Plants that trim and rout large mouldings and castings need a floor-standing, six-axis arm that carries a heavy tool round the workpiece. Each arm starts work with a double-ended routing spindle: 14 kg, 3 kW, fixed by four M10 screws on a 124 mm square and fed through a 30 mm hose. Later it will carry grippers and heavier tools, so compressed air at 6 bar and control signals must be available near the tool.

The plants run three shifts in chips and dust, and their own fitters do the repairs and pay for the spares. They want few kinds of spare. A motor must come off without its neighbours being dismantled. The joints nearest the tool wear first, and must be exchangeable as one unit.

The arm stands on existing floor plates with eight M20 anchors, at (±316, ±244) and (±250, ±250) mm from the vertical axis. Tools fit a face to ISO 9409-1-125-6-M10. A separate cabinet supplies 400 V.

The maker has machining, gear cutting, sheet-metal, welding, moulding and paint shops, and regular suppliers of castings, forgings, extrusions, heat treatment, drives and electrical parts.

| Need | Target or limit |
|---|---|
| Payload, centre of mass up to 300 mm off the tool face | 200 kg |
| Reach, vertical axis to wrist centre | 2,650 mm |
| Speed, three main axes | 90°/s |
| Speed, three wrist axes | 110, 110, 155°/s |
| Turn about the vertical axis | ±180° |
| Turn of the tool about its own axis | ±360° |
| Repeatability | ±0.3 mm |
| Mass with spindle | at most 1,500 kg |
| Base, over its connectors | at most 1,050 × 650 mm |
| Selling price without cabinet and spindle | at most €50,000 |
| Volume | 1,000 a year |

The designer's answer:

**What 200 kg at full stretch asks**

I name the axes J1 to J6 from the floor up. The shoulder stands 312 mm in front of J1, the lower arm is 1,075 long, and the wrist centre lies 1,280 ahead of the elbow and 225 above it. With the lower arm 75° forward, the reach is 312 + 1,075 sin 75° + √(1,280² + 225²) = 2,650 mm.

The tool face is 235 further out. There the payload alone loads J2 with 200 × 9.81 × 2.573 = 5,050 N m, and the arm's own weight adds about as much. Some 10,000 N m through a ratio of 235 with 15 % losses would need a 50 N m motor and a far bigger reducer. A counterweight 0.6 m behind the shoulder, taking 6,000 N m, would weigh 6,000 / (9.81 × 0.6) = 1,020 kg, which breaks the mass limit.

So I use a spring balancer: three nested coil springs in a case that swings behind the shoulder. Its rod pulls on a pin 200 mm from J2. The springs give 13 kN with the arm upright and 32.5 kN fully forward, where the lever is still 200 mm: 32.5 × 0.2 = 6.5 kN m. The drive's worst place is then part-way forward, where the springs are less compressed. I estimate 5,070 N m there, with the load at the tool face. Springs 20 mm shorter would give 20 × 111 = 2,220 N less, on a lever of 130 mm there. That would leave 5,360 N m, and with the load 300 mm off the face 5,950, 1.2 % over J2's reducer. The longer ones cost 7 % more stress in the innermost wire, about 620 MPa fully forward; its fatigue life has yet to be worked out.

**Where the motors go**

J1's reducer has a 460 mm flange. A 174 mm motor beside it would reach 230 + 174 = 404 mm from the axis, and the base may reach only 325 to either side. In front it would stick out 49 mm past the foot, into the working space. Behind the reducer it would stand in the cable room. I put it on the turntable, driving a hollow reducer through a spur pair, which leaves a 78 mm opening on the axis for the cables.

The spur pair comes before the 50:1 reducer, so its play hardly matters: 0.2 mm at a radius of 125, divided by 50, moves the tool face 0.09 mm at 2,885 mm. All six reducers are bought cycloidal units whose main bearings also carry the joints.

The lower arm stands to one side of the elbow. A fork round the elbow would be stiffer, but the forearm could not fold back past it. The price is twist: 1,962 N, 0.21 m off the arm's middle, gives 410 N m, small beside the bending.

Three motors in the wrist would be the simple way to drive it. They weigh 43 kg, and 1.2 m further out they would add 43 × 9.81 × 1.2 = 506 N m to J3, a tenth of its rating. J3 has nothing to spare, so they sit on the back of the elbow's gearbox and drive three concentric shafts. J5 then takes a bevel pair, and J6 two mitre pairs and a spur pair. The controller must correct the coupling between these axes.

**Six drives from two motors**

Fitters want few spares, so J1 to J3 share a 30 N m motor and J4 to J6 a 12 N m one, both for 4,000 rpm.

| Axis | Total ratio | Motor gives, less 15 % | Reducer rated | Motor at full speed |
|---|---|---|---|---|
| J1 | 208 | 5,310 N m | 4,900 N m | 3,125 rpm |
| J2 | 235 | 5,990 | 5,880 | 3,525 |
| J3 | 219 | 5,580 | 4,900 | 3,285 |
| J4 | 168 | 1,710 | 1,470 | 3,080 |
| J5 | 170 | 1,730 | 1,470 | 3,110 |
| J6 | 150 | 1,530 | 780 | 3,890 |

J6 could do with about half its motor, but a third type would cost more in stores than it saves. J4 and J5 each see up to 1,962 N × 0.535 m = 1,050 N m from the load, plus the head's own weight. J6 carries the load up to 780 / 1,962 = 0.40 m off its axis. J1 carries no weight, only inertia: about 3,200 kg m² at full stretch, which its 12,250 N m peak brings to 90°/s in 0.4 s.

**Iron below, aluminium above**

The base and balancer case are cast iron. The turntable, turret, lower arm and wrist body are ductile iron, as they take bending and shocks. From the elbow outward, weight counts against both J2 and J3, so the elbow housing, forearm, wrist head and side arm are aluminium A356. The forearm's tube is 136 mm outside and 114 inside. Where it is thinnest and most heavily bent, the moment is about 3,200 N m and the section modulus 125,000 mm³: 26 MPa at rest. J3's peaks and fatigue must still be reckoned in.

All of these are sand castings. Welded links would need many fitted plates and stress relief before milling, and 1,000 a year does not repay permanent moulds for parts that mostly need sand cores anyway. The process asks for draft, usually 3 mm of stock on milled faces, core openings and places to clamp. Sheet parts are laser-cut, since press tools would not pay. The gears are 16MnCr5, case-hardened. I mill the bevel teeth straight and leave all flanks as hardened; grinding would add an operation to sixteen wheels in every arm.

The turret's screws cannot be reached from outside under the J2 drum. That leaves 75° of the joint open just where the shoulder loads it hardest. Two M16 × 140 screws break the gap up, with their heads inside the drum, under the J2 motor.

**Stopping after a whole turn**

A fixed stop would cost J1 part of its ±180°. Instead, a dog on the turntable tips an upright 40 mm square bar from one wall of a pocket to the other. The drive's peak presses on it with 12,250 / 0.288 = 43 kN. In an overrun the bar bends and is replaced. J3 meets soft aluminium pads that crush, and J2 meets rubber pads. Those are too little: at full stretch and speed the load alone brings ½ × 200 × (2.573 × 1.57)² = 1.6 kJ, which over 12 mm of pad is 136 kN. J2 needs crushing pads too.

**Cables and hose**

The harness hangs loose for 0.72 m through J1. If only the 0.47 m along the axis twist, that is 180 / 0.47 = 383° a metre, which the single motor cores I specify bear easily, and the thin signal cables, good for 415°, with so little to spare that they need a twist test. It then runs up the outside of the lower arm, where fitters can reach it, to the elbow. The air and signal outlets face forward under the forearm. The spindle's hose stays outside in clamps and sliding rings, with slack at the elbow and wrist.

**Building and mending it**

The order is base, J1 reducer, turntable, turret, J2 reducer, lower arm, then the elbow with its reducer. The wrist is built and shimmed on a bench and goes onto the forearm. The balancer comes late: two jacking bolts hold its springs compressed while the pins go in. Every pinion passes through its own motor's pilot bore, so a motor comes off with four screws and two plugs once the arm is propped. The wrist leaves as a unit: twenty M8 screws, and its two drive shafts slide out of splined couplings.

**Against the brief**

- **Payload: missed by a little, at J3.** With 200 kg 300 mm off the face, J2 needs 5,070 + 1,962 × 0.3 = 5,660 N m, only 4 % within its reducer's 5,880. Springs 10 % weak would use that up, so they must be matched by measured load. J3 is nearly 2 % over by estimate, so the full load is good to about 250 mm. J3 must take J2's reducer, which adds some 24 kg and a bigger elbow. The balancer's springs leave J2 room for the reducer's 130 N m and for an elbow some 15 kg heavier. The model below has none of this list's changes yet; this one, the air and signal lines, the sums for J2's and J3's motors, the plants' answers and all else left open here hold up its release.
- **Reach: met,** 2,650 mm.
- **Speeds: met by the ratios, to be tested under full load.** Lifting at 90°/s with the load 300 mm off the face takes 5,660 × 1.57 / 0.85 = 10.5 kW at J2's worst place and some 5,000 × 1.57 / 0.85 = 9.2 kW at J3's, more than their 5.5 kW motors can give for long, so each motor's average over a work cycle must be worked out first. In speed alone J6 is closest, at about 3,960 of 4,000 rpm when J4 and J5 turn too.
- **Vertical axis ±180°: met.** The bar takes 4.3 kJ, but the arm brings ½ × 3,200 × 1.57² = 3.9, or 4.4 with the load 300 mm off the face. It needs more way to bend; its behaviour in a crash is then to be tested.
- **Tool ±360°: met by the arm, missed with the spindle once J4 turns.** Its hose limits the sum of J4 and J6 to ±360°, and still bends tighter than I like near the ends, where it needs more slack. Does any of the plants' work need more? Then the spindle's current must cross J6 in a slip ring, one more spare to stock. Gears fill J6's middle, so it has to go round the tool flange, where its room beside the folded wrist must be checked.
- **Repeatability: to be tested.**
- **Mass: met by estimate,** about 1,355 of 1,500 kg. That is 8 % over my own budget of 1,258. J3's larger reducer makes it some 1,380, or 10 % over, before the bigger elbow is counted, so the first arm must be weighed.
- **Base: met,** 950 × 576 mm.
- **Air and signals near the tool: missed in part.** They end at the elbow, 1.2 m behind the tool face, and each tool brings its own leads from there. An air hose and a signal cable must run on to outlets under the forearm, level with its hose ring and 1,280 + 235 − 640 = 875 mm behind the tool face. Further forward, J4 would wind the spindle's hose over them. Their way there, its holders and a seat for the outlets on the forearm's casting have still to be laid out.
- **Repairs: met for the motors and the wrist,** with two motor types and a wrist that takes J5 and J6 with it. J4's reducer stays in the forearm. Few kinds of spare is missed for the reducers: all six differ. J3's change leaves five kinds, with a longer input shaft for J3. J4 and J5 cannot share one, though both are rated 1,470 N m: J4's reaches 30 mm deeper, where J5's bevel wheel turns, and J5's is too narrow inside for J4's shaft. Can the plants stock five?
- **Price: not costed.** Sand castings, two motor types, straight bevel teeth and unground flanks serve it, but the €50,000 must be checked before release.
- **Volume: not shown.** The processes suit 1,000 a year, but the shops' hours for 16,000 gears and 13,000 castings must be worked out.
- **Chips, dust and three shifts: not shown.** The lip seals need a dust test, and the reducers' life a sum over the work cycle.
- **Floor plates and tool face: met in size,** with eight 24 mm holes and six M10 on 125 mm. The anchors' pull is still to be reckoned.

Other weak spots remain. The gears will be loud; a noise test must settle whether to grind them. The large bearing in the wrist head sees an estimated 17.6 kN at peaks, against a static rating of 19.6; it needs a life sum, or the wider 6013. The spring seat has no guide band; one would have to run across the two trunnion bores, which open into the balancer's case and must first be made blind. The spindle's hose hangs unguided below its lowest clamp and needs a guide there.

design.py (build123d, millimetres) builds the pieces and their assembly, and ends with product, the parts list, where each made piece names the folder of its shop programs. Its other words: bodies: what moves as one, the first standing still; joins: how the copies of a body hold; joints: a tree, each at 0 in the pose drawn; stops: copies that meet at the end of a range; loops: pins that close a linkage; couples: gears, screws, belts and cables; followers: pushed along until they touch; springs: their two ends; cables: drawn only; order: each copy with the way it comes from, and how far; show: about six seconds of the product at work; stands: false if it is held, hung or bolted down; mounted: what a wall, door or bench holds; pushed: stays until it is moved on; yearly: how many are made in a year; spec: the ratings, loads, sizes and flows of such a product; drives: what moves each axis; tools: tool points with their payload; harnesses: wires and cables with their ends, holds and runs, cut to length; tolerances: datums, sizes and fits that matter, by piece. Part 1 of 6:

FILE: design.py
"""Six-axis heavy payload arm (200 kg, 2650 mm reach) with a routing spindle on its flange.

Each link is drawn in a frame of its own: x forward, y to the robot's left, z up, with the lower arm upright and the forearm level.
"""

import functools
import math
from collections import namedtuple

from build123d import *


X, Y, Z = Vector(1, 0, 0), Vector(0, 1, 0), Vector(0, 0, 1)
CUT = Mode.SUBTRACT

# Axes
SHOULDER_X, SHOULDER_Z = 312, 670
ARM_LENGTH = 1075
FOREARM_RISE, FOREARM_REACH = 225, 1280
FLANGE_REACH = 235
POSE = {"J1": 0, "J2": -32, "J3": 36, "J4": 12, "J5": -5, "J6": 108}
TRAVEL = {"J1": (-180, 180), "J2": (-60, 75), "J3": (-170, 57), "J4": (-360, 360), "J5": (-125, 125), "J6": (-360, 360)}  # J3 against the lower arm: 362 degrees in space
SHOULDER, ELBOW, FOREARM = (SHOULDER_X, SHOULDER_Z), (0, ARM_LENGTH), (0, FOREARM_RISE)

# Shop standards
STOCK = 3
DRAFT = 1.5
LEAD_IN = 0.5
CLAMPING_HOLE, RELIEF = 6.8, 5
PILOT_PLAY, MILLED_PLAY = 0.06, 0.2
SHRINK_FIT, SLIP_FIT = 0.04, 0.01
BEARING_FIT, BEARING_PLAY, BUSH_FIT = 0.012, 0.02, 0.08
GASKET, GASKET_SEAT = 1, 0.8
SHIM = 0.5  # DIN 988, each picked from 0.3 to 0.7 on the bench
WASHERS = {6: (6.4, 12, 1.6), 10: (10.5, 20, 2), 12: (13, 24, 2.5)}  # ISO 7089: bore, outside, thickness
PORT_THREAD = 13
CORD, GROOVE_WIDTH, GROOVE_DEPTH = 3, 4, 2.3
PITCH = {3: 0.5, 4: 0.7, 5: 0.8, 6: 1, 8: 1.25, 10: 1.5, 12: 1.75, 16: 2, 20: 2.5, 24: 3, 30: 1.5}
TAP_DRILL = {3: 2.5, 4: 3.3, 5: 4.2, 6: 5, 8: 6.8, 10: 8.5, 12: 10.2, 16: 14, 20: 17.5, 24: 21}
CLEARANCE = {3: 3.4, 4: 4.5, 5: 5.5, 6: 6.6, 8: 9, 10: 11, 12: 13.5, 16: 17.5, 20: 22}
HEAD = {3: (5.5, 2.5), 4: (7, 3), 5: (8.5, 4), 6: (10, 5), 8: (13, 6), 10: (16, 8), 12: (18, 10), 16: (24, 14)}  # ISO 4762: head, key
SPOT_FACE = {6: 11, 8: 15, 10: 18, 12: 20, 16: 26}
KEY = {17: (5, 3, 2.3), 22: (6, 3.5, 2.8), 29: (5, 2.5, 2.8), 32: (10, 5, 3.3), 44: (8, 3.1, 2.1)}  # shaft: width, depth in the shaft, depth in the hub; those of 29 and 44 suit a tube's wall

# Base
FOOT_X, FOOT_Y, FOOT_HIGH, FOOT_CORNER, FOOT_PAD = 355, 288, 36, 42, 9
NOSE_Y, NOSE_HIGH = 149, 153
NOSE_PAD_X, NOSE_PAD_Y, NOSE_PAD_TOP = (300, FOOT_X - 5), (76, NOSE_Y - 5), NOSE_HIGH + 6
FLANK_X, FLANK_HIGH = 203, 168
TUNNEL_Y, TUNNEL_HIGH, TUNNEL_START, TUNNEL_END = 200, 211, -313, -552
PANEL_START, PANEL_INSIDE = -458, -559
PANEL_GAP, PANEL_PLAY, PANEL_GASKET = 3, 0.3, 10  # a side: to the cast walls, and to the milled bosses under its screws; foam closes the end
BASE_NECK, BASE_TOP, BASE_WALL = 230, 214, 14
ANCHORS, ANCHOR_HOLE = ((316, 244), (250, 250)), 24  # two M20 anchors at each corner
RATING_PLATE, RATING_PLATE_AT = (74, 27, 0.5), (74, 81)
BASE_ROOF, J1_FLOOR, CABLE_TUBE_D = 160, 176, 100  # the floor of J1's grease room, and the tube that stands in it

# Turntable and turret
TABLE_R, TABLE_TOP, TABLE_RIM, TABLE_WAIST, TABLE_SKIRT = 312, 383, 358, 302, 275
RIB_PITCH = 12.5
INNER_RIB = 26
DECK_TOP, DECK_SEAT, DECK_BOLT_R = 415, 398, 274
J1_MOTOR = (0, -155)
DRUM_R, DRUM_BACK_R, DRUM_FACE, DRUM_BACK = 235, 215, 64, -135
PEDESTAL_BACK, PEDESTAL_SIDES = 118, (DRUM_BACK + 12, DRUM_FACE - 6)
PEDESTAL_FILLET, TOE_BOSS, TOE_SEAT = 16, 36, 500
J2_SEAT = 46
MOTOR_SEAT = -40  # J2 and J3
STOP_ANGLE, STOP_RADIUS, STOP_Y = -46, 272, 32
CHEEK_THICK = 28

# Balancer
BALANCER_Y, TRUNNION_X, CRANK = 150, -408, 200
CHEEK_GAP = 150
CASE_R, CASE_BORE_R, CASE_FRONT, CASE_REAR = 143, 130, 355, -150
FRONT_PLATE = 30
SEAT_AT_REST = -104
ROD_D, PIVOT_D, BUSH_D, BUSH_LONG, BUSH_COLLAR = 45, 40, 48, 18, 2
EYE_R, EYE_NECK = 42, 85
Spring = namedtuple("Spring", "wire outer coils free")
# Three nested springs, wound in alternate hands: 111 N/mm together, 13 kN with the arm upright and 32.5 kN at full reach
NEST = OUTER_SPRING, INNER_SPRING, CORE_SPRING = Spring(25, 252, 6.5, 560), Spring(20, 196, 8.75, 580), Spring(16, 150, 11.25, 570)

# Lower arm
LOWER_HUB_R, LOWER_HUB_FACE, LOWER_HUB_FLOOR = 203, 245, 148
UPPER_HUB_R, ARM_FACE, UPPER_HUB_FLOOR = 166, 275, 226
ARM_WALL, ARM_EDGE = 10, 24
ARM_ROWS = [  # height, front at the inner side, front at the outer side, rear, inner side, outer side
    (0, 200, 198, -196, 44, 242),
    (140, 185, 168, -160, 44, 243),
    (280, 171, 136, -117, 44, 252),
    (420, 163, 119, -126, 60, 266),
    (560, 160, 118, -140, 94, 271),
    (700, 160, 122, -143, 140, 272),
    (840, 160, 127, -146, 145, 272),
    (960, 160, 137, -151, 152, 272),
    (1075, 160, 152, -158, 145, 272),
]
SWEEP_R, SWEEP_FACE = 295, 149  # the inner side is set back where the elbow's motor guard and gearbox tie pass over it
LUG_ANGLE, LUG_HEEL, LUG_TIP = 33, 59, 8
LUG_WALL = 16
LOWER_CLAMP, UPPER_CLAMP = (40, 305, 22), (-6, 862, -18)  # x, z, lean
LOWER_BAR_Z, UPPER_BAR_Z, BAR_CLAMP_X = 455, 960, -180
COVER_Z = (480, 675)

# Elbow and forearm
J3_SEAT, ELBOW_FLANGE_R, ELBOW_FLANGE_FACE = 130, 192, 148
ELBOW_SIDE, ELBOW_FRONT = 132, 280
HAUNCH_Y, ELBOW_WEB = 0, -30
GEARBOX_R, GEARBOX_BACK, GEARBOX_FRONT = 141, 180, 315
WRIST_MOTOR_R, WRIST_MOTOR_ANGLES = 100, {"J4": 210, "J5": 126, "J6": 42}
SERVICE_PANEL = (-30, 0, 196, 132)  # y, z, wide, high
FOREARM_FLANGE_R, FOREARM_FLANGE_FACE, FOREARM_BOLT_R = 139, 340, 121
TUBE_R, FOREARM_DRUM_R, J4_SEAT = 68, 127, 862

# Wrist, from its centre
WRIST_FLANGE_R, WRIST_BACK, WRIST_FLANGE_FACE, WRIST_BOLT_R = 103, -318, -302, 93
WRIST_DRUM_R, J5_SEAT = 122, -32
NECK_ROWS = [(-304, 80, 80), (-272, 68, 66), (-228, 57, 53), (-175, 55, 44), (-125, 52, 44), (-70, 40, 42)]  # x, half width, half height
GEAR_CASE_IN, GEAR_CASE_OUT, GEAR_CASE_HALF, GEAR_CASE_X = 57, 122, 72, (-122, 174)
WRIST_COVER = 10
BRIDGE_BACK, J6_SEAT, BRIDGE_R, BRIDGE_SIDE = 125, 153, 108, -112
SIDE_ARM_OUT = -130
LUG_HALF = 78
LUG_BACK, LUG_WRAP, LUG_INSIDE = 106, 35, -90
NECK_BEARING, CROSS_BEARING, HEAD_BEARING = -130, 39, 53  # shoulders
CARTRIDGE_X, CARTRIDGE_FOOT, CARTRIDGE_BAR = (35, 130), 69, (45, 60)
ADAPTER_SIDE, ADAPTER_THICK = 150, 27
TOOL_CIRCLE, TOOL_PILOT, TOOL_RIM = 125, 80, 160  # ISO 9409-1-125-6-M10
SPINDLE_X, SPINDLE_RISE = 325, 10
SPINDLE_CLOCK = -120  # on the flange, so that its hose is unwound at the middle of J6

# Stops, which J1, J2 and J3 meet just past each end of their travel
Buffer = namedtuple("Buffer", "d high stud long")
STOP_PAD = Buffer(60, 12, 10, 16)
REAR_PAD = Buffer(30, 6, 8, 14)
J1_DOG_REACH, J1_DOG_HALF, J1_DOG_Z = 296, 20, 268
# The dog tips an upright bar from one wall of its pocket to the other, so that J1 makes a whole turn. The bar holds the drive's peak torque (43 kN) without yielding;
# in an overrun it bends over the wall at 77 kN, under the reducer's shock rating, takes 4.3 kJ on the way, and is then replaced
LEVER_X, LEVER_Z, LEVER_BAR, LEVER_ENDS, LEVER_SWING = -298, 100, 40, (-30, 202), 16
LEVER_PIVOT, LEVER_SHOULDER, LEVER_THREAD = 25, 80, 27  # ISO 7379, M20
POCKET_HALF, POCKET_WALL, POCKET_TOP = (LEVER_BAR / 2 + 2, 34), 20, 198
FENDER_HALF, FENDER_WALL, FENDER_TOP = 76, 12, 258  # a rounded wall keeps the trailing hose off the bar
REAR_STOP_ANGLE, REAR_STOP_RADIUS, REAR_STOP_Y = LUG_HEEL - TRAVEL["J2"][0] + 1.7, 257, 21
STOP_CIRCLE, STOP_THICK, BLOCK_MIDDLE, BLOCK_HALF, J3_DOG_HALF = 178, 20, 270, 49, 16  # both half angles reach to the middle of a crush pad
CRUSH_WIDE, CRUSH_LONG, CRUSH_FLOOR = 28, 40, 8  # J3's pads of soft aluminium yield at 67 kN, the drive's peak, and take 1.3 kJ in 14 mm
J3_DOG_ANGLE = BLOCK_MIDDLE - 180 - sum(TRAVEL["J3"]) / 2
ZERO_MARKS = {"J1": 0, "J2": 76, "J3": J3_DOG_ANGLE, "J4": 90, "J5": 90, "J6": 90}  # where the two marks of an axis meet at its zero

# Gearing
Gear = namedtuple("Gear", "module teeth wide bore")
J1_PINION, CENTRE_GEAR = Gear(2.5, 24, 30, 32), Gear(2.5, 100, 25, 114)
PINIONS = {"J4": Gear(2, 24, 20, 22), "J5": Gear(2, 29, 20, 22), "J6": Gear(2, 34, 20, 22)}
WHEELS = {"J4": Gear(2, 76, 18, 44), "J5": Gear(2, 71, 18, 29), "J6": Gear(2, 66, 18, 17)}
WHEEL_X = {"J4": 256, "J5": 232, "J6": 206}
BEVEL_PINION, BEVEL_WHEEL, MITRE = Gear(2.5, 26, 15, 19), Gear(2.5, 44, 15, 22), Gear(2.5, 20, 9, None)
MITRE_BACK, BEVEL_WHEEL_BACK = 34, 46
HEAD_PINION, HEAD_WHEEL, HEAD_GEAR_X = Gear(2, 26, 12, 17), Gear(2, 65, 12, 17), 133
SIDE_SHAFT_Y = HEAD_PINION.module * (HEAD_PINION.teeth + HEAD_WHEEL.teeth) / 2
CROSS_GEAR = SIDE_SHAFT_Y - MITRE_BACK
BACKLASH = 0.1

# Involute splines, each with the neck in which its hob runs out
Splining = namedtuple("Splining", "module teeth wide neck")
SPLINES = {"J4": Splining(1, 42, 20, 10), "J5": Splining(0.7, 39, 14, 10), "J6": Splining(0.7, 22, 10, 8), "mitre": Splining(0.7, 22, 8, 8)}
SPLINE_LONG = {name: spline.wide + spline.neck for name, spline in SPLINES.items()}
SPLINE_LASH, SPLINE_FLOAT = 0.03, 2
END_PLAY, SMALL_EDGE = 0.1, 0.3

# The forearm's shafts end in splined couplings, from which the wrist draws off at its flange
PINION_THREAD, PINION_THREAD_X = 30, (-173, -164)  # the lock nut slips over the spline
PINION_TAIL = PINION_THREAD_X[0] - SPLINE_LONG["J5"]
STUB_COLLAR = PINION_TAIL - 5
STUB_SPLINE = SPLINES["J6"]._replace(neck=12)
STUB_TAIL = STUB_COLLAR - STUB_SPLINE.wide - STUB_SPLINE.neck
J6_TIP = STUB_TAIL - SPLINE_FLOAT
J5_TIP = J6_TIP - SPLINE_LONG["J6"] - SPLINE_FLOAT
COUPLINGS = {"J5": (38, J5_TIP - SPLINE_LONG["J5"], PINION_THREAD_X[0] - SPLINE_FLOAT), "J6": (24, J6_TIP - SPLINE_LONG["J6"], STUB_COLLAR - SPLINE_FLOAT)}  # outside, from, to
Shaft = namedtuple("Shaft", "d wall seat fit start shoulder end")  # the wheel is shrunk on up to the shoulder, and grips with twice the peak torque; its key, set in sealant, is a back-up
DRIVE_SHAFTS = {
    "J4": Shaft(45, 5, 44, 0.03, 274, 324, 890),
    "J5": Shaft(30, 5, 29, 0.025, 250, 272, FOREARM_REACH + J5_TIP),
    "J6": Shaft(18, 0, 17, 0.02, 207, 228, FOREARM_REACH + J6_TIP),
}
SHAFT_SKIM = 0.05
STEADY_BUSH = (18, 22, 12)  # ISO 2795, in the end of the J5 shaft; between it and its wheel the J6 shaft whirls at 3400 rpm, and it runs at 2000

# Cycloidal reducers
Reducer = namedtuple("Reducer", "flange thick body high pilot deep carrier face back bore bolt circle angles taps ratio")
CLUSTER_6, CLUSTER_5 = (-25, -15, -5, 5, 15, 25), (-24, -12, 0, 12, 24)


def spaced(count, first=0):
    return tuple(first + k * 360 / count for k in range(count))


def clustered(first, spread):
    return tuple(middle + angle for middle in spaced(3, first) for angle in spread)


REDUCERS = {
    "J1": Reducer(460, 24, 404, 76, 380, 22, 364, 86, -22, 150, 12, 216, spaced(16), ((16, 158, clustered(90, (-30, -18, -6, 6, 18, 30))),), 50),
    "J2": Reducer(410, 24, 356, 46, 340, 58, 310, 54, -58, 58, 12, 192, spaced(24, 7.5), ((12, 135, clustered(0, CLUSTER_6)), (16, 100, clustered(0, (-17, 0, 17)))), 235),
    "J3": Reducer(324, 24, 276, 40, 264, 70, 254, 48, -70, 58, 12, 150, spaced(16, 11.25), ((12, 113, clustered(30, CLUSTER_5)), (16, 80, clustered(30, (-21, 0, 21)))), 219),
    "J4": Reducer(244, 20, 206, 66, 190, 14, 176, 72, -14, 66, 8, 113, spaced(12), ((10, 72, spaced(12, 15)),), 53),
    "J5": Reducer(244, 20, 206, 58, 190, 5, 176, 64, 16, 40, 8, 113, tuple(a for a in spaced(24) if a % 45), ((10, 72, spaced(12, 15)),), 41),
    "J6": Reducer(216, 12, 182, 54, 168, 4, 156, 60, 0, 30, 8, 99, tuple(a for a in spaced(18, 10) if a % 180 not in (10, 170)), ((8, 66, tuple(a + b for a in spaced(6, 90)[1:] for b in (-9, 9))),), 31),
}
SEAL_R = {"J1": 199, "J2": 177, "J3": 137.5, "J4": 101.5, "J5": 101.5, "J6": 89, "motor": 61, "table": 141.5, "wrist": 56.5, "tube": 49, "hub": 66}
CAP_D, CAP_WIDE, CAP_SEAT = {"J5": 47, "J6": 35}, 7, 8  # VK end caps in H8 seats shut the bores through which an anvil backs these inputs while their wheels are pressed on

# Servo motors
Motor = namedtuple("Motor", "square flange pilot circle bolt corner long cap cap_long shaft shaft_end screw")
MAIN_MOTOR = Motor(174, 16, 114.3, 200, 12, 85, 180, 160, 45, 32, 46, 8)
WRIST_MOTOR = Motor(130, 15, 110, 145, 8, 62, 200, 108, 40, 22, 34, 6)
MOTOR_SHOULDER = 6
SOCKET_SPREAD, SOCKET_RISE, SOCKET_LONG = 18, 17, 34

# Cable fittings
SLEEVE_D, HOSE_D, HOSE_GUIDE_D = 55, 30, 48
TRUNK_D, BRANCH_D, ELBOW_SLEEVE_D = 28, 23, 46
LINER, LINER_WIDE, STRAP_HOLES, STRAP_THICK = 66, 36, 54, 4
CLAMP_PLATE = 6
HOSE_CLAMP_HIGH, HOSE_CLAMP_HOLES, HOSE_CLAMP_FOOT = 34, 37, 8
BOARD = (70, 50, 1.6)

# Bearings: bore, outside, width
BEARINGS = {"6003": (17, 35, 10), "6012": (60, 95, 18), "6806": (30, 42, 7), "16013": (65, 100, 11), "6909": (45, 68, 12), "3203": (17, 40, 17.5), "7206": (30, 62, 32), "HK1712": (17, 23, 12)}
BEARING_BORE = {kind: sizes[1] + BEARING_PLAY for kind, sizes in BEARINGS.items()}  # the outer rings slip in, and are clamped or bonded
BEARING_BORE["16013"] = BEARINGS["16013"][1] - 2 * BEARING_FIT  # N7, as the light-alloy head widens when it is warm
LIP_SEALS = {"Tube": (CABLE_TUBE_D, 120, 12), "J4 shaft": (45, 62, 8), "J5 shaft": (30, 42, 7), "J6 shaft": (18, 35, 7), "Head": (65, 80, 7)}  # DIN 3760
SHIMS = {"Neck": (50, 62), "Wheel": (22, 32), "Mitre": (17, 24)}  # they set the bevel gears' mounting distances and end floats


# ---------------------------------------------------------------- sketches and features


def polar(r, angle, centre=(0, 0)):
    return centre[0] + r * math.cos(math.radians(angle)), centre[1] + r * math.sin(math.radians(angle))


def across(axis, level):
    """The sketch plane square to an axis; its coordinates are the other two, in the order x, y, z."""
    return Plane(axis * level, x_dir=Y if axis == X else X, z_dir=-Y if axis == Y else axis)


def spot(axis, level, place=(0, 0)):
    return across(axis, level).from_local_coords(tuple(place))


def spots(axis, level, places):
    return [spot(axis, level, place) for place in places]


def ring(axis, level, r, angles, centre=(0, 0)):
    return spots(axis, level, [polar(r, angle, centre) for angle in angles])


def corners(u, v, centre=(0, 0)):
    return [(centre[0] + a * u, centre[1] + b * v) for a, b in ((1, 1), (-1, 1), (-1, -1), (1, -1))]


def stand(at, out, toward=None):
    """The place of a piece whose z looks along out and whose x looks along toward."""
    return Plane(at, x_dir=toward or (Y if abs(out.X) > 0.9 else X - out * out.X), z_dir=out).location


def outline(points, radius=0):
    """A polygon through (u, v) or (u, v, corner radius)."""
    with BuildSketch() as sketch:
        turn = sum(a[0] * b[1] - b[0] * a[1] for a, b in zip(points, [*points[1:], points[0]]))
        Polygon(*[tuple(p[:2]) for p in (points if turn > 0 else points[::-1])], align=None)
        radii = {tuple(p[:2]): p[2] if len(p) > 2 else radius for p in points}
        for r in sorted(set(radii.values()) - {0}):
            fillet([v for v in sketch.vertices() if any(size == r and math.dist((v.X, v.Y), p) < 1e-6 for p, size in radii.items())], r)
    return sketch.sketch


def oblong(u0, u1, v0, v1, radius=0):
    return outline([(u0, v0), (u1, v0), (u1, v1), (u0, v1)], radius)


def octagon(flat, corner, radius=0):
    """A square of half width flat whose corners are cut off at the distance corner."""
    short = corner * math.sqrt(2) - flat
    return outline([(flat, -short), (flat, short), (short, flat), (-short, flat), (-flat, short), (-flat, -short), (-short, -flat), (short, -flat)], radius)


def circles(d, places=((0, 0),)):
    with BuildSketch() as sketch:
        with Locations(*[tuple(place) for place in places]):
            Circle(d / 2)
    return sketch.sketch


def hexagon(across_flats):
    return outline([polar(across_flats / math.sqrt(3), angle) for angle in spaced(6)])


def prism(sketch, axis, start, end, mode=Mode.ADD, taper=0):
    extrude(across(axis, start) * sketch, abs(end - start), dir=axis if end > start else -axis, taper=taper, mode=mode)


def turned(profile, axis=Z, centre=(0, 0), mode=Mode.ADD):
    """Revolves a profile of (radius, place along the axis[, corner radius])."""
    origin, radial = spot(axis, 0, centre), -X if axis == Z else -Z
    revolve(Plane(origin, x_dir=radial, z_dir=radial.cross(axis)) * outline(profile), Axis(origin, axis), mode=mode)


def sleeve(bore, d, start, end, edge=0):
    """The profile of a plain ring with broken edges."""
    r0, r1 = bore / 2, d / 2
    if not edge:
        return [(r0, start), (r1, start), (r1, end), (r0, end)]
    inside = [(r0 + edge, end), (r0, end - edge), (r0, start + edge), (r0 + edge, start)] if bore else [(0, end), (0, start)]
    return [(r1 - edge, start), (r1, start + edge), (r1, end - edge), (r1 - edge, end), *inside]


# Machined features. "at" lies on the finished face, "out" points from it to the tool, and "rise" is the metal that stands above it.
Facing = namedtuple("Facing", "name at out d inner rise", defaults=(0, STOCK))
Pad = namedtuple("Pad", "name at out along long wide rise", defaults=(STOCK,))
Bore = namedtuple("Bore", "name at out d depth cored", defaults=(0,))
Groove = namedtuple("Groove", "name at out r")
Nosing = namedtuple("Nosing", "name at out d size")
Drilled = namedtuple("Drilled", "name points out d depth sink rise", defaults=(0, 0))
Tapped = namedtuple("Tapped", "name points out d depth drilled", defaults=(0,))
Reamed = namedtuple("Reamed", "name points out d depth")
KeySeat = namedtuple("KeySeat", "name at out along long wide depth")


def screw_holes(name, points, out, size, depth, rise=0):
    """Clearance holes; with rise, each under a spot face or counterbore."""
    return Drilled(name, points, out, CLEARANCE[size], depth, SPOT_FACE[size] if rise else 0, rise)


def clamping_holes(points, out, depth, head):
    """For the screws that hold a casting while it is milled, with their heads sunk"""
    return [Drilled("clamping heads", points, out, head, RELIEF), Drilled("clamping holes", points, out, CLAMPING_HOLE, depth)]


def relieved(cuts, d):
    """The same features, with the first turns of the last one's threads drilled away"""
    return [*cuts, Drilled("thread reliefs", cuts[-1].points, cuts[-1].out, d, RELIEF)]


def zero_mark(axis, level, r, angle, centre=(0, 0)):
    """A witness hole in a rim."""
    return Drilled("zero mark", ring(axis, level, r, [angle], centre), spot(axis, 0, polar(1, angle)), 3, 3)


def drill_size(cut):
    """Diameter and depth of the drill that opens a hole."""
    if isinstance(cut, Tapped):
        return TAP_DRILL[cut.d], cut.drilled or cut.depth + 3 * PITCH[cut.d]
    if isinstance(cut, Reamed):
        return (cut.d - 0.2, cut.depth + 0.5) if cut.d <= 13 else (cut.d - 0.5, cut.depth)
    return cut.d, cut.depth


def room_of(cut):
    """The metal that one feature takes away, about its own origin."""
    with BuildPart() as room:
        if isinstance(cut, Facing):
            turned(sleeve(cut.inner, cut.d, 0, cut.rise + 1))
        elif isinstance(cut, Pad):
            prism(outline(corners(cut.long / 2, cut.wide / 2), 10), Z, 0, cut.rise + 1)
        elif isinstance(cut, Bore):
            turned([(0, 0), (cut.d / 2 + LEAD_IN, 0), (cut.d / 2, -LEAD_IN), (cut.d / 2, -cut.depth), (0, -cut.depth)])
        elif isinstance(cut, Groove):
            turned(sleeve(2 * cut.r - GROOVE_WIDTH, 2 * cut.r + GROOVE_WIDTH, -GROOVE_DEPTH, 0))
        elif isinstance(cut, Nosing):
            turned([(cut.d / 2 - cut.size, 0), (cut.d / 2 + 1, 0), (cut.d / 2 + 1, -cut.size - 1)])
        elif isinstance(cut, KeySeat):
            with BuildSketch(Plane.XY.offset(1)):
                SlotOverall(cut.long, cut.wide)
            extrude(amount=-cut.depth - 1)
        else:
            d, depth = drill_size(cut)
            point = [(d / 2, -depth), (0, -depth - 0.3 * d)]
            if not isinstance(cut, Drilled):
                turned([(0, 1), (cut.d / 2, 1), (cut.d / 2, -cut.depth), (d / 2, -cut.depth), *(point if depth > cut.depth else point[1:])])
            elif cut.sink:
                turned([(0, cut.rise + 1), (cut.sink / 2, cut.rise + 1), (cut.sink / 2, 0), (d / 2, 0), *point])
            else:
                turned([(0, 1), (d / 2, 1), *point])
    return room.part.solid()


def machine(cuts):
    """Cuts a list of machined features from the piece that is being built."""
    rooms = []
    for cut in cuts:
        room = room_of(cut)
        rooms += [stand(at, cut.out, getattr(cut, "along", None)) * room for at in (cut.points if hasattr(cut, "points") else [cut.at])]
    if rooms:
        add(rooms, mode=CUT)


def reducer_seat(axis_name, axis, level, out, centre, cored, depth, thread, drilled=0):
    """Pilot bore, O-ring groove and bolt circle for a reducer's case."""
    unit, at = REDUCERS[axis_name], spot(axis, level, centre)
    return [
        Bore("reducer pilot", at, out, unit.pilot, depth, cored),
        Groove("reducer O-ring", at, out, SEAL_R[axis_name]),
        Tapped("reducer bolts", ring(axis, level, unit.circle, unit.angles, centre), out, unit.bolt, thread, drilled),
    ]


def hole_and_slot(name, points, out, d, depth):
    """Seats for a pair of dowels."""
    hole, slot = points
    return [Reamed(f"{name} hole", [hole], out, d, depth), KeySeat(f"{name} slot", slot, out, (hole - slot).normalized(), d + 2, d, depth)]


def motor_screws(motor, centre):
    return [polar(motor.circle / 2, angle, centre) for angle in spaced(4, 45)]


def motor_seat(motor, axis, level, out, centre, cored, thread, drilled):
    """The screws stand outside the O-ring, so their holes are blind."""
    at = spot(axis, level, centre)
    return [
        Bore("motor pilot", at, out, motor.pilot, 6, cored),
        Groove("motor O-ring", at, out, SEAL_R["motor"]),
        Tapped("motor screws", spots(axis, level, motor_screws(motor, centre)), out, motor.bolt, thread, drilled),
    ]


def involute(pitch_r, half_thick, r):
    """Half the angle that a 20 degree tooth spans at radius r."""
    base = pitch_r * math.cos(math.radians(20))
    roll = [math.tan(a) - a for a in (math.acos(base / pitch_r), math.acos(min(base / r, 1)))]
    return half_thick / pitch_r + roll[0] - roll[1]


def tip_d(gear):
    return gear.module * (gear.teeth + 2)


def spur_teeth(blank, gear, start, backlash=BACKLASH):
    """Turns the rim of a blank into the teeth of a spur gear or a spline; a tooth stands on +x."""
    pitch_r = gear.module * gear.teeth / 2
    root, over = pitch_r - 1.25 * gear.module, pitch_r + 1.2 * gear.module
    radii = [root + (over - root) * k / 6 for k in range(7)]
    flank = [polar(r, -math.degrees(involute(pitch_r, math.pi * gear.module / 4 - backlash / 2, r))) for r in radii]
    other = [(u, -v) for u, v in flank]
    with BuildSketch(Plane.XY.offset(start - 1), mode=Mode.PRIVATE) as section:
        with BuildLine():
            add(Edge.make_spline_approx(flank))
            Line(flank[-1], other[-1])
            add(Edge.make_spline_approx(other))
            ThreePointArc(other[0], (root, 0), flank[0])
        make_face()
    tooth = (blank.part & extrude(section.sketch, gear.wide + 2, dir=Z, mode=Mode.PRIVATE)).solid()
    turned(sleeve(2 * root, 2 * over, start - 1, start + gear.wide + 1), mode=CUT)
    add(blank.solid().fuse(*[Rot(0, 0, angle) * tooth for angle in spaced(gear.teeth)], glue=True), clean=False, mode=Mode.REPLACE)


def spline_bore(spline):
    return round(2 * spline.module * (spline.teeth - 1.4)) / 2


def spline_section(spline):
    """The outline of the broach for a spline's hub; a tooth of the shaft stands on +x."""
    pitch_r = spline.module * spline.teeth / 2
    flank = [(r, math.degrees(involute(pitch_r, math.pi * spline.module / 4, r))) for r in (pitch_r + k * spline.module for k in (-0.8, -0.3, 0.3, 1))]
    return [polar(r, middle + side * half) for middle in spaced(spline.teeth) for side in (-1, 1) for r, half in flank[::-side]]


def keyway_reach(bore):
    return bore / 2 + KEY[bore][2]


def keyway(bore, start, end):
    prism(oblong(0, keyway_reach(bore), -KEY[bore][0] / 2, KEY[bore][0] / 2), Z, start, end, CUT)


def key_seat(d, middle, long):
    return KeySeat("key seat", Vector(d / 2, 0, middle), X, Z, long, *KEY[d][:2])


def on_cone(gear, mate, height, share=1):
    """Radius and z of the point that stands height above a bevel gear's pitch cone; share is 1 at the heel. The apex is the origin."""
    cone = math.atan2(gear.teeth, mate.teeth)
    return share * (gear.module * gear.teeth / 2 + height * math.cos(cone)), share * (height * math.sin(cone) - gear.module * mate.teeth / 2)


def toe_share(gear, mate):
    return 1 - 2 * gear.wide / (gear.module * math.hypot(gear.teeth, mate.teeth))


def bevel_rim(gear, mate):
    """The toothed part of a bevel blank with stub teeth, from under the heel to the toe's tip."""
    return [on_cone(gear, mate, -1.6 * gear.module), on_cone(gear, mate, 0.8 * gear.module), on_cone(gear, mate, 0.8 * gear.module, toe_share(gear, mate))]


def bevel_flank(gear, mate, count=7):
    """Points from root to tip on one flank of the gap on +x, at the heel."""
    back_r = gear.module * gear.teeth / 2 / math.cos(math.atan2(gear.teeth, mate.teeth))
    points = []
    for k in range(count):
        r = back_r + gear.module * (2 * k / (count - 1) - 1)
        angle = math.pi * gear.module / 2 / back_r - involute(back_r, math.pi * gear.module / 4 - BACKLASH / 2, r)
        radius, z = on_cone(gear, mate, r * math.cos(angle) - back_r)
        points.append(Vector(radius, r * math.sin(angle), z))
    return points


def bevel_teeth(gear, mate):
    """Cuts straight bevel teeth into a blank; a tooth stands on +x."""
    sections = []
    for share in (toe_share(gear, mate) - 0.2, 1.15):
        flank = [p * share for p in bevel_flank(gear, mate)]
        other = [Vector(p.X, -p.Y, p.Z) for p in flank]
        with BuildLine() as section:
            add(Edge.make_spline_approx(flank))
            Line(flank[-1], other[-1])
            add(Edge.make_spline_approx(other[::-1]))
            Line(other[0], flank[0])
        sections.append(section.wire())
    gap = Solid.make_loft(sections, ruled=True)
    add([Rot(0, 0, angle) * gap for angle in spaced(gear.teeth, 180 / gear.teeth)], mode=CUT)


# A strip of sheet with parallel bends: path is its middle line in x and y, and it runs from z = -wide / 2 to wide / 2.
# Each opening is (leg, x or y along that leg, z, diameter or (long, wide)).
Strip = namedtuple("Strip", "path wide thick openings")


def opening_place(strip, leg, along, z):
    a, b = Vector(strip.path[leg]), Vector(strip.path[leg + 1])
    way = (b - a).normalized()
    return a + way * ((along - a.X) / way.X if abs(way.X) > abs(way.Y) else (along - a.Y) / way.Y) + Z * z, way


def fold(strip):
    """Builds a bent strip, with an inside radius of one thickness and a half."""
    path = [Vector(p) for p in strip.path]
    ways = [(b - a).normalized() for a, b in zip(path, path[1:])]
    sides = {1: [], -1: []}
    for point, before, after in zip(path, [ways[0], *ways], [*ways, ways[-1]]):
        turn = before.cross(after).Z
        for side, points in sides.items():
            corner = point + Z.cross(before + after) * (side * strip.thick / 2 / (1 + before.dot(after)))
            points.append((corner.X, corner.Y, 0 if abs(turn) < 1e-6 else strip.thick * (1.5 if turn * side > 0 else 2.5)))
    prism(outline(sides[1] + sides[-1][::-1]), Z, -strip.wide / 2, strip.wide / 2)
    punches = []
    for leg, along, z, size in strip.openings:
        at, way = opening_place(strip, leg, along, z)
        shape = outline(corners(size[0] / 2, size[1] / 2), 3) if isinstance(size, tuple) else circles(size)
        punches.append(extrude(Plane(at, x_dir=way, z_dir=Z.cross(way)) * shape, strip.thick, both=True, mode=Mode.PRIVATE))
    add(punches, mode=CUT)


# ---------------------------------------------------------------- base, turntable, turret

J1_FACE = BASE_TOP + REDUCERS["J1"].face
TUBE_BOLT_R = 58
PANEL_SCREWS = [(-519, 75), (-519, 137)]
RIB_X, RIB_Y = -525, -166  # the rib in the tunnel's mouth that takes the harness bracket
BASE_CLAMP = stand((-250, -135, 94), Y, Z)
RIB_SCREWS = [(RIB_Y, BASE_CLAMP.position.Z + side * 40) for side in (1, -1)]
EARTH_POINT, EARTH_LUG = Vector(-536, -76, 180), 20  # on a lug under the tunnel's roof
FLOOR_SCREWS = [(x, side * y) for x, y in ((250, 140), (120, 277), (-120, 277), (-368, 120)) for side in (1, -1)]


def clamp_holes(place, spread=STRAP_HOLES, lift=0):
    return [(place * Pos(side * spread, 0, lift)).position for side in (1, -1)]


@functools.cache
def lever_housing():
    """The walls round the pocket of the J1 stop"""
    with BuildPart() as walls:
        long, wide = POCKET_HALF[0] + POCKET_WALL, POCKET_HALF[1] + BASE_WALL
        half = [(wide, FOOT_PAD), (wide, 120, 40), (wide + 26, BASE_ROOF + 6), (wide + 24, POCKET_TOP, 6)]
        prism(outline(half + [(-p[0], *p[1:]) for p in half[::-1]]), X, LEVER_X - long, LEVER_X + long)
        prism(circles(2 * LEVER_PIVOT, [(0, LEVER_Z)]), X, LEVER_X + long, LEVER_X + long + 44, taper=2 * DRAFT)
    return walls.part


def lever_pocket():
    """Open at the sole, so that chips fall through; its mouth is rounded for the bar to bend over"""
    swing = math.radians(LEVER_SWING)
    waist, top = LEVER_BAR / 2 / math.cos(swing), POCKET_TOP + 1
    mouth = waist + (top - LEVER_Z) * math.tan(swing)
    half = [(POCKET_HALF[1], -1), (POCKET_HALF[1], LEVER_Z + (POCKET_HALF[1] - waist) / math.tan(swing)), (mouth, top, 12), (mouth + 12, top), (mouth + 12, BASE_TOP + STOCK)]
    with BuildPart() as pocket:
        prism(outline(half + [(-p[0], *p[1:]) for p in half[::-1]]), X, LEVER_X - POCKET_HALF[0], LEVER_X + POCKET_HALF[0])
    return pocket.part


@functools.cache
def base_hollow():
    """The cable room behind the connector panel, and over it the grease room of J1"""
    with BuildPart() as room:
        nose, flank, side, tunnel = NOSE_Y - BASE_WALL - 2, FLANK_X - BASE_WALL - 2, FOOT_Y - BASE_WALL - 6, TUNNEL_Y - BASE_WALL
        half = [(FOOT_X - 50, nose, 20), (flank, nose, 20), (flank - 25, side, 20), (25 - flank, side, 20), (-flank, tunnel - 4, 20), (TUNNEL_START - 40, tunnel - 4)]
        prism(outline(half + [(p[0], -p[1], *p[2:]) for p in half[::-1]]), Z, -1, NOSE_HIGH - BASE_WALL)
        fillet(room.edges().group_by(Axis.Z)[-1], 6)
        prism(oblong(-tunnel, tunnel, 26, TUNNEL_HIGH - BASE_WALL, 12), X, TUNNEL_END - STOCK, TUNNEL_START - 22)
        prism(oblong(RIB_X, RIB_X + 26, -TUNNEL_Y, RIB_Y + 14, 3), Z, 0, TUNNEL_HIGH, CUT)
        prism(oblong(-155, 120, 26, BASE_ROOF + 4, 12), X, TUNNEL_START - 30, -215)
        turned([(0, 100), (205, 100), (205, BASE_ROOF, 20), (0, BASE_ROOF)])
        way, boss = CABLE_TUBE_D / 2 - STOCK, J1_FLOOR + STOCK
        turned([(0, 100), (way, 100), (way, boss), (68, boss), (70, J1_FLOOR), (187, J1_FLOOR, 4), (187, 230), (0, 230)])
        prism(oblong(EARTH_POINT.Y - 14, EARTH_POINT.Y + 14, EARTH_POINT.Z - 14, TUNNEL_HIGH, 8), X, EARTH_POINT.X + 2, EARTH_POINT.X + EARTH_LUG, CUT)
        extrude(Plane(EARTH_POINT - X * STOCK, z_dir=X) * circles(20), 8, mode=CUT)
        add(lever_housing(), mode=CUT)
        add(lever_pocket())
    return room.part


def base_casting():
    with BuildPart() as base:
        for a, b in corners(1, 1):
            foot = [(183, 130), (FOOT_X, 130), (FOOT_X, FOOT_Y - FOOT_CORNER, 15), (FOOT_X - FOOT_CORNER, FOOT_Y, 15), (183, FOOT_Y)]
            prism(outline([(a * p[0], b * p[1], *p[2:]) for p in foot]), Z, FOOT_PAD, FOOT_HIGH + 2, taper=DRAFT)
            sole = [(200, 185, 15), (FOOT_X - 1, 185, 8), (FOOT_X - 1, FOOT_Y - FOOT_CORNER - 1, 15), (FOOT_X - FOOT_CORNER - 1, FOOT_Y - 1, 15), (200, FOOT_Y - 1, 8)]
            prism(outline([(a * p[0], b * p[1], p[2]) for p in sole]), Z, FOOT_PAD, -STOCK, taper=2 * DRAFT)
        prism(oblong(0, FOOT_X, -NOSE_Y, NOSE_Y, 14), Z, FOOT_PAD, NOSE_HIGH, taper=DRAFT)
        prism(outline([(0, -230), (180, -230), (290, -125), (290, 125), (180, 230), (0, 230)]), Z, FOOT_PAD, NOSE_HIGH, taper=DRAFT)
        prism(oblong(-FLANK_X, FLANK_X, -FOOT_Y, FOOT_Y, 14), Z, FOOT_PAD, FLANK_HIGH, taper=DRAFT)
        prism(oblong(TUNNEL_START - 30, 0, -TUNNEL_Y, TUNNEL_Y), Z, FOOT_PAD, FLANK_HIGH + 10, taper=DRAFT)
        prism(oblong(PANEL_START + 2, TUNNEL_START, -TUNNEL_Y - 6, TUNNEL_Y + 6, 10), Z, FOOT_PAD, TUNNEL_HIGH + 2, taper=DRAFT)
        prism(oblong(PANEL_GAP - TUNNEL_Y, TUNNEL_Y - PANEL_GAP, FOOT_PAD + 1, TUNNEL_HIGH, 4), X, TUNNEL_END, PANEL_START + 20)
        prism(circles(24, PANEL_SCREWS), Y, -TUNNEL_Y - STOCK, TUNNEL_Y + STOCK)
        turned([(0, 120), (254, 120), (253, 160, 6), (234, 180, 30), (BASE_NECK + 2, 196, 30), (BASE_NECK + 1, BASE_TOP + STOCK), (0, BASE_TOP + STOCK)])
        add(lever_housing())
        back = LEVER_X - POCKET_HALF[0]
        prism(oblong(back - FENDER_WALL, back, -FENDER_HALF, FENDER_HALF, 5), Z, POCKET_TOP - 10, FENDER_TOP, taper=DRAFT)
        fillet(base.edges().group_by(Axis.Z)[-1], 2.5)
        for side in (1, -1):
            prism(oblong(*NOSE_PAD_X, *[side * y for y in NOSE_PAD_Y], 10), Z, NOSE_HIGH, NOSE_PAD_TOP, taper=2 * DRAFT)  # corner pads
        for side in (1, -1):  # sling notches
            extrude(across(Y, side * (FOOT_Y - 22)) * outline([(-60, 180), (-42, 146, 8), (42, 146, 8), (60, 180)]), 30, dir=Y * side, mode=CUT)
        prism(outline([(-26, 0), (26, 0), (23, 86, 10), (-23, 86, 10)]), X, FOOT_X - 34, FOOT_X + 1, CUT)  # slot for the locating block
        add(base_hollow(), mode=CUT)
    return base.part


J1_DRAIN = Rot(0, 0, 259) * stand((236, 0, J1_FLOOR + 7), X)
LEVER_SEAT = Vector(LEVER_X - POCKET_HALF[0] - POCKET_WALL, 0, LEVER_Z)
ANCHOR_CUTS = [Drilled("anchor holes", spots(Z, FOOT_HIGH, corners(*anchor)), Z, ANCHOR_HOLE, FOOT_HIGH + 2, 40, 2) for anchor in ANCHORS]
BASE_CUTS = [
    *[Pad("foot", Vector(a * 278, b * 237, 0), -Z, X, 170, 116) for a, b in corners(1, 1)],
    Facing("J1 face", Z * BASE_TOP, Z, 2 * BASE_NECK + 10, 366),
    *reducer_seat("J1", Z, BASE_TOP, Z, (0, 0), 374, 24, 26),
    Facing("tube seat", Z * J1_FLOOR, Z, 146, 86),
    Bore("tube pilot", Z * J1_FLOOR, Z, CABLE_TUBE_D, J1_FLOOR - BASE_ROOF + 1, CABLE_TUBE_D - 2 * STOCK),
    Tapped("cable tube screws", ring(Z, J1_FLOOR, TUBE_BOLT_R, spaced(4, 45)), Z, 5, 10, 11.5),
    Tapped("grease outlet", [(J1_DRAIN * Pos(0, 0, STOCK)).position], Plane(J1_DRAIN).z_dir, 10, PORT_THREAD + STOCK, 56),
    Reamed("lever pivot", [LEVER_SEAT], -X, LEVER_PIVOT, LEVER_SHOULDER + 2),
    Tapped("lever screw", [LEVER_SEAT + X * LEVER_SHOULDER], -X, 20, LEVER_THREAD + 5, LEVER_THREAD + 10),
    *ANCHOR_CUTS,
    *[Tapped("equipment holes", spots(Y, side * (FOOT_Y - 2), [(178, 79), (178, 137)]), Y * side, 12, 20) for side in (1, -1)],
    *[Pad("panel boss", Vector(x, side * (TUNNEL_Y - PANEL_PLAY + 11), z) - out * 13, out, X, 60, 22, 26) for side in (1, -1) for (x, z), out in zip(PANEL_SCREWS, (-Z, Z))],
    *[Tapped("panel screws", spots(Y, side * TUNNEL_Y, PANEL_SCREWS), Y * side, 8, 20) for side in (1, -1)],
    Tapped("harness bracket", spots(X, RIB_X, RIB_SCREWS), -X, 8, 17),
    Facing("earth seat", EARTH_POINT, -X, 24),  # masked when the base is painted
    Tapped("earth screw", [EARTH_POINT], -X, 6, 12),
    Tapped("floor plate", spots(Z, FOOT_PAD, FLOOR_SCREWS), -Z, 6, 10, 12),
]


def make_base():
    with BuildPart() as base:
        add(base_casting())
        machine(BASE_CUTS)
    return base.part


# Two long screws from inside the J2 drum hold the pedestal's toe down on the turntable's ribs, and a short one its heel
TOE_BOLTS, HEEL_BOLT = [polar(DECK_BOLT_R, -k * RIB_PITCH) for k in (1, 2)], (140, 100)
DECK_BOLTS = [*[polar(DECK_BOLT_R, middle + angle) for middle in (45, 135, 230, 310) for angle in (-10, 0, 10)], HEEL_BOLT]
DECK_DOWELS = [polar(280, angle) for angle in (90, 180)]
J1_NIPPLE, J1_OUTLET = (Pos(side * 76, -36, TABLE_TOP) for side in (-1, 1))


def turntable_pocket():
    """One of the windows between the ribs of the turntable, on +x."""
    with BuildPart() as pocket:
        loft([across(X, x) * oblong(-half, half, TABLE_WAIST + 3, TABLE_RIM - 3, 6) for x, half in ((252, 21), (320, 29))])
    return pocket.part


def inner_rib():
    """Ties the turntable's rim to its hub under the pedestal, on +x"""
    with BuildPart() as rib:
        prism(oblong(192, 249, -INNER_RIB / 2, INNER_RIB / 2), Z, TABLE_RIM + 2, J1_FACE, taper=DRAFT)
    return rib.part


def turntable_casting():
    with BuildPart() as table:
        top = TABLE_TOP + STOCK
        outside = [(246, TABLE_SKIRT), (266, TABLE_SKIRT, 4), (270, TABLE_WAIST, 6), (TABLE_R - 6, TABLE_RIM), (TABLE_R, TABLE_RIM + 2), (TABLE_R - 1, top)]
        inside = [(47, top), (47, 360), (133, 360, 5), (135, J1_FACE - STOCK), (179, J1_FACE - STOCK), (179, J1_FACE - 6), (198, J1_FACE - 6), (202, 358, 12), (238, 358, 12)]
        turned(outside + inside)
        add([Rot(0, 0, k * RIB_PITCH) * inner_rib() for k in (-2, -1, 1, 2)])
        prism(circles(26, motor_screws(MAIN_MOTOR, J1_MOTOR)[:2]), Z, 361, 355, taper=2 * DRAFT)
        revolve(Plane.XZ.rotated((0, 0, -32)) * outline([(247, 251, 3), (262, 251, 3), (264, 280), (246, 280)]), Axis.Z, 64)  # apron
        prism(oblong(-J1_DOG_HALF, J1_DOG_HALF, J1_DOG_Z, 300, 3), X, 255, J1_DOG_REACH)  # stop dog
        prism(oblong(-11, 11, 274, 290, 2), X, J1_DOG_REACH, J1_DOG_REACH + 2)
        pocket = turntable_pocket()
        add([Rot(0, 0, middle + k * RIB_PITCH) * pocket for middle in spaced(4) for k in (-1.5, -0.5, 0.5, 1.5)], mode=CUT)
        turned([(0, 316), (38, 316, 5), (40, 372), (54, 372), (54, top), (0, top)], Z, J1_MOTOR, CUT)
    return table.part

TURNTABLE_CUTS = [
    Bore("carrier pilot", Z * (J1_FACE - 6), -Z, REDUCERS["J1"].carrier, 6, 262),
    Groove("carrier O-ring", Z * J1_FACE, -Z, SEAL_R["table"]),
    Facing("deck face", Z * TABLE_TOP, Z, 2 * TABLE_R + 6, 86),
    Bore("tube seal seat", Z * TABLE_TOP, Z, *LIP_SEALS["Tube"][1:], 94),
    Bore("tube way", Z * (TABLE_TOP - LIP_SEALS["Tube"][2]), Z, CABLE_TUBE_D + 6, 12, 94),
    *motor_seat(MAIN_MOTOR, Z, TABLE_TOP, Z, J1_MOTOR, 108, 17, 21),
    screw_holes("carrier bolts", ring(Z, 356, *REDUCERS["J1"].taps[0][1:]), Z, 16, 58, TABLE_TOP - 356),
    Tapped("turret bolts", spots(Z, TABLE_TOP, DECK_BOLTS), Z, 16, 34),
    Tapped("toe bolts", spots(Z, TABLE_TOP, TOE_BOLTS), Z, 16, 24, 27),
    Reamed("turret dowels", spots(Z, TABLE_TOP, DECK_DOWELS), Z, 12, 16),
    zero_mark(Z, 258, 263, ZERO_MARKS["J1"]),
    Tapped("grease ports", [J1_NIPPLE.position, J1_OUTLET.position], Z, 10, PORT_THREAD, 26),
    *clamping_holes(ring(Z, TABLE_TOP, 220, spaced(10)), Z, 40, 18),
]


def make_turntable():
    with BuildPart() as table:
        add(turntable_casting())
        machine(TURNTABLE_CUTS)
    return table.part


TRUNNION = (TRUNNION_X, SHOULDER_Z)
CHEEK_FACES = {side: BALANCER_Y + side * (CHEEK_GAP + CHEEK_THICK) for side in (1, -1)}
CHEEK_TOP = (18, 560), (-322, 716), (-478, 730)
DRUM_BOSSES = [polar(194, angle, SHOULDER) for angle in (0, 80)]
PIN_BOLT_R = 32
STOP_FACE = Pos(SHOULDER_X, STOP_Y, SHOULDER_Z) * Rot(0, -STOP_ANGLE, 0) * Pos(STOP_RADIUS, 0, 0)
REAR_STOP_FACE = Pos(SHOULDER_X, REAR_STOP_Y, SHOULDER_Z) * Rot(0, -REAR_STOP_ANGLE, 0) * stand(X * REAR_STOP_RADIUS, -Z)
DECK_CLAMP = Pos(92, 205, DECK_TOP) * Rot(0, 0, -28)
CHEEK_CLAMP = stand((-64, CHEEK_FACES[1], 438), Y, X)
GUIDE_SCREWS = [(0, 441), (0, 496)]
TURRET_CLAMP = stand((68, 0, 560), -X, Y)
TIE_HOLES = 36
J2_INLET, *DRUM_PLUGS = (stand(at, -Y) for at in ring(Y, MOTOR_SEAT - STOCK, 140, spaced(4, 90), SHOULDER))  # the plugs shut the holes that hold the casting for milling, and are no outlets
CHEEK_RECESS = [(-152, 440), (-158, 545), (-318, 660), (-378, 590), (-326, 440)]


DRUM_PROFILE = [(0, DRUM_BACK), (DRUM_BACK_R, DRUM_BACK, 16), (DRUM_R - 3, -20, 400), (DRUM_R, DRUM_FACE, 4), (0, DRUM_FACE)]


def pedestal_hollow():
    """The room under the J2 drum, open to the sole and behind the stop post"""
    with BuildPart() as room:
        prism(outline([(140, 370), (262, 370), (262, 402), (294, 404), (426, 522), (140, 600)]), Y, DRUM_BACK + 32, DRUM_FACE - 26)
        prism(outline([(300, 406), (488, 438), (498, 452), (430, 522), (300, 500)]), Y, STOP_Y - 43, STOP_Y + 18)
        turned(DRUM_PROFILE, Y, SHOULDER, CUT)
        prism(oblong(168, 282, 360, 490), Y, -78, 100, CUT)
        prism(oblong(270, 384, 360, 490), Y, -8, 100, CUT)
    return room.part


def pedestal_root():
    """The fillet in which the pedestal's back and sides stand on the deck"""
    with BuildPart() as root:
        foot = oblong(PEDESTAL_BACK, 236, *PEDESTAL_SIDES)
        prism(offset(foot, PEDESTAL_FILLET + 2, kind=Kind.INTERSECTION, mode=Mode.PRIVATE), Z, DECK_SEAT, DECK_TOP)
        prism(foot, Z, DECK_TOP, DECK_TOP + PEDESTAL_FILLET + 2)
        fillet(root.faces().filter_by(Plane.XY).sort_by(Axis.Z)[1].inner_wires()[0].edges(), PEDESTAL_FILLET)
    return root.part


def turret_casting():
    with BuildPart() as turret:
        sole = TABLE_TOP - STOCK
        turned([(0, sole), (TABLE_R, sole), (TABLE_R - 2, DECK_TOP, 6), (0, DECK_TOP)])
        prism(oblong(-332, 14, CHEEK_FACES[-1] + 2, CHEEK_FACES[1] - 2), Z, sole, DECK_TOP)
        boss = [(*CHEEK_TOP[1], 60), (*CHEEK_TOP[2], 46), (-436, 620, 120)]
        prism(outline([(18, sole), (*CHEEK_TOP[0], 20), *boss, (-336, 372, 8), (-125, 372), (-115, sole)]), Y, CHEEK_FACES[1] - CHEEK_THICK, CHEEK_FACES[1])
        prism(outline([(-100, sole), (-120, 560, 40), *boss, (-339, sole)]), Y, CHEEK_FACES[-1], CHEEK_FACES[-1] + CHEEK_THICK)
        for side, y in CHEEK_FACES.items():
            prism(outline(CHEEK_RECESS, 20), Y, y - side * CHEEK_THICK, y - side * 12, CUT, taper=2 * DRAFT)
            inside = y - side * CHEEK_THICK
            prism(circles(110, [TRUNNION]), Y, inside, inside + side * STOCK, CUT)  # thrust boss for the balancer
            prism(circles(62, [TRUNNION]), Y, y, inside - side * STOCK)
            prism(circles(88, [TRUNNION]), Y, y, y + side * STOCK)
        for pad in (oblong(-250, -152, 502, 558, 10), oblong(-342, -310, 390, 464, 8)):  # equipment pads
            prism(pad, Y, CHEEK_FACES[1], CHEEK_FACES[1] + 4)
        pedestal = [(PEDESTAL_BACK, DECK_TOP - 20), (272, DECK_TOP - 20), (300, DECK_TOP - 30), (450, 520), (PEDESTAL_BACK, 620)]
        prism(outline(pedestal), Y, *PEDESTAL_SIDES)
        add(pedestal_root())
        post = [polar(200, STOP_ANGLE, SHOULDER), (*polar(312, STOP_ANGLE, SHOULDER), 5), (*polar(314, STOP_ANGLE - 6, SHOULDER), 12), (290, sole + 6), (290, 500)]
        prism(outline(post), Y, STOP_Y - 42, STOP_Y + 40)
        prism(circles(2 * DRUM_R - 6, [SHOULDER]), Y, DRUM_FACE - 1, 260, CUT)
        add(pedestal_hollow(), mode=CUT)
        turned(DRUM_PROFILE, Y, SHOULDER)
        tip = REAR_STOP_RADIUS + REAR_PAD.d / 2
        rear_post = [(DRUM_R - 10, 0, 0), (tip, 0, 2), (tip, 10, 12), (DRUM_R - 10, 24, 0)]
        prism(outline([(*polar(r, REAR_STOP_ANGLE + angle, SHOULDER), edge) for r, angle, edge in rear_post]), Y, REAR_STOP_Y - 31, REAR_STOP_Y + REAR_PAD.d / 2)
        prism(Pos(*SHOULDER) * Rot(0, 0, ZERO_MARKS["J2"]) * oblong(DRUM_R - 6, DRUM_R + 3, -14, 14, 1.5), Y, 8, DRUM_FACE - 4)  # pad of the zero mark
        extrude(Plane(TURRET_CLAMP) * oblong(-65, 65, -21, 21, 6), -14)  # seat of the harness clamp, on two posts
        for side in (1, -1):
            extrude(Plane(TURRET_CLAMP).offset(-7) * outline(corners(9, 12, (side * STRAP_HOLES, 0)), 4), -56)
        seat = J2_SEAT + STOCK
        room = [(0, 70), (203, 70), (203, seat), (167, seat), (167, 24), (174, 20), (174, 6), (198, -2, 5), (198, -18, 5), (54, -18), (54, MOTOR_SEAT - STOCK), (194, MOTOR_SEAT - STOCK, 8), (197, DRUM_BACK - 1), (0, DRUM_BACK - 1)]
        turned(room, Y, SHOULDER, CUT)
        prism(circles(36, DRUM_BOSSES), Y, DRUM_BACK - 1, MOTOR_SEAT)
        prism(circles(26, motor_screws(MAIN_MOTOR, SHOULDER)), Y, -19, -14, taper=2 * DRAFT)
        prism(outline([(284, 396), (284, 430), (364, 432), (326, 398)], 6), Y, 10, 150, CUT)  # pockets between the ribs under the drum
        prism(outline([(186, DECK_SEAT + 1), (186, 456), (264, 431), (264, DECK_SEAT + 1)], 8), Y, -60, 270, CUT)
        for x, top, reach in ((166, 458, 150), (264, 432, 104)):
            prism(outline([(40, DECK_TOP - 2), (40, top), (DRUM_FACE, top, 10), (reach, DECK_TOP - 2)]), X, x + 1, x + 19)
        prism(circles(TOE_BOSS, TOE_BOLTS), Z, sole, TOE_SEAT + STOCK)
        prism(outline([(-93, -249), (93, -249), (93, 80, 70), (-93, 80, 70)], 14), Z, sole - 1, DECK_TOP + 1, CUT)  # way for the J1 motor and the cables
    return turret.part


TURRET_CUTS = [
    Facing("sole", Z * TABLE_TOP, -Z, 2 * TABLE_R + 4, 120),
    *hole_and_slot("dowel", spots(Z, TABLE_TOP, DECK_DOWELS), -Z, 12, 16),
    *clamping_holes(ring(Z, TABLE_TOP, 230, (-50, -62, 72, 100, 150, 200, 215, 235)), -Z, 34, 20),
    screw_holes("deck bolts", spots(Z, DECK_SEAT, DECK_BOLTS), Z, 16, 18, DECK_TOP - DECK_SEAT),
    Pad("toe seats", spot(Y, MOTOR_SEAT - 5, (sum(x for x, _ in TOE_BOLTS) / 2, TOE_SEAT + 12)), -Y, X, 78, 24, MOTOR_SEAT - 5 - DRUM_BACK),
    screw_holes("toe bolts", spots(Z, TABLE_TOP, TOE_BOLTS), -Z, 16, TOE_SEAT - TABLE_TOP + 1),
    Bore("reducer recess", spot(Y, DRUM_FACE, SHOULDER), Y, REDUCERS["J2"].flange + 2, DRUM_FACE - J2_SEAT, 330),
    *reducer_seat("J2", Y, J2_SEAT, Y, SHOULDER, 334, 27, 26),
    Tapped("stop positions", ring(Y, DRUM_FACE, 219, spaced(24), SHOULDER), Y, 8, 12),
    Pad("motor face", spot(Y, MOTOR_SEAT, SHOULDER), -Y, X, 182, 182),
    *motor_seat(MAIN_MOTOR, Y, MOTOR_SEAT, -Y, SHOULDER, 108, 17, 20),
    *[Facing("pin face", spot(Y, y, TRUNNION), Y * side, 100) for side, y in CHEEK_FACES.items()],
    *[Facing("thrust face", spot(Y, y - side * CHEEK_THICK, TRUNNION), -Y * side, 66, 30) for side, y in CHEEK_FACES.items()],
    *[Bore("trunnion seat", spot(Y, y, TRUNNION), Y * side, PIVOT_D, CHEEK_THICK + STOCK + 1) for side, y in CHEEK_FACES.items()],
    *[Tapped("trunnion screws", ring(Y, y, PIN_BOLT_R, spaced(4, 45), TRUNNION), Y * side, 6, 14) for side, y in CHEEK_FACES.items()],
    Tapped("equipment holes", spots(Y, CHEEK_FACES[1] + 4, [(-176, 530), (-226, 530)]), Y, 12, 20),
    Tapped("accessory holes", spots(Y, CHEEK_FACES[1], [(-186, 409), (-206, 409), (-152, 465), (-152, 485)]), Y, 8, 12),
    Tapped("rear pad holes", spots(Y, CHEEK_FACES[1] + 4, [(-330, 405), (-330, 445)]), Y, 8, 12),
    Tapped("guide screws", spots(Y, CHEEK_FACES[1], GUIDE_SCREWS), Y, 8, 16, CHEEK_THICK + 2),
    Tapped("hose clamp", clamp_holes(CHEEK_CLAMP, HOSE_CLAMP_HOLES), Y, 6, 12),
    Tapped("cable clamp", clamp_holes(DECK_CLAMP), Z, 6, 12),
    Tapped("trunk clamp", clamp_holes(TURRET_CLAMP), -X, 6, 12),
    Tapped("drum ports", [place.position for place in (J2_INLET, *DRUM_PLUGS)], -Y, 10, PORT_THREAD, 28),
    Tapped("stop pad", [STOP_FACE.position], Plane(STOP_FACE).z_dir, STOP_PAD.stud, 30),
    Tapped("rear stop pad", [REAR_STOP_FACE.position], Plane(REAR_STOP_FACE).z_dir, REAR_PAD.stud, 18),
    zero_mark(Y, 36, DRUM_R + 3, ZERO_MARKS["J2"], SHOULDER),
]


def make_turret():
    with BuildPart() as turret:
        add(turret_casting())
        machine(TURRET_CUTS)
    return turret.part


# ---------------------------------------------------------------- lower arm

J2_FACE, J3_FACE = J2_SEAT + REDUCERS["J2"].face, J3_SEAT + REDUCERS["J3"].face
ROD_PIN, ROD_PIN_LONG = (-CRANK, 0), 141
ARM_CLAMPS = [Pos(x, ARM_FACE, z) * Rot(0, lean, 0) * stand((0, 0, 0), Y, X) for x, z, lean in (LOWER_CLAMP, UPPER_CLAMP)]
ARM_CLAMPS[0] *= Rot(0, 0, 180)
PLATE_SCREWS = [(side * 46, along) for side in (1, -1) for along in (42, 66)]
COVER_SCREWS = [(x, z) for x in (92, -92) for z in (COVER_Z[0] + 15, COVER_Z[1] - 15)]
BAR_SCREWS = {"lower": [(104, LOWER_BAR_Z), (-108, LOWER_BAR_Z)], "upper": [(102, UPPER_BAR_Z), (-102, UPPER_BAR_Z)]}
HUB_PLUGS = [polar(186, -16), polar(140, 180)]  # the first keeps a fixture's thread clean, and the second is the outlet of J2
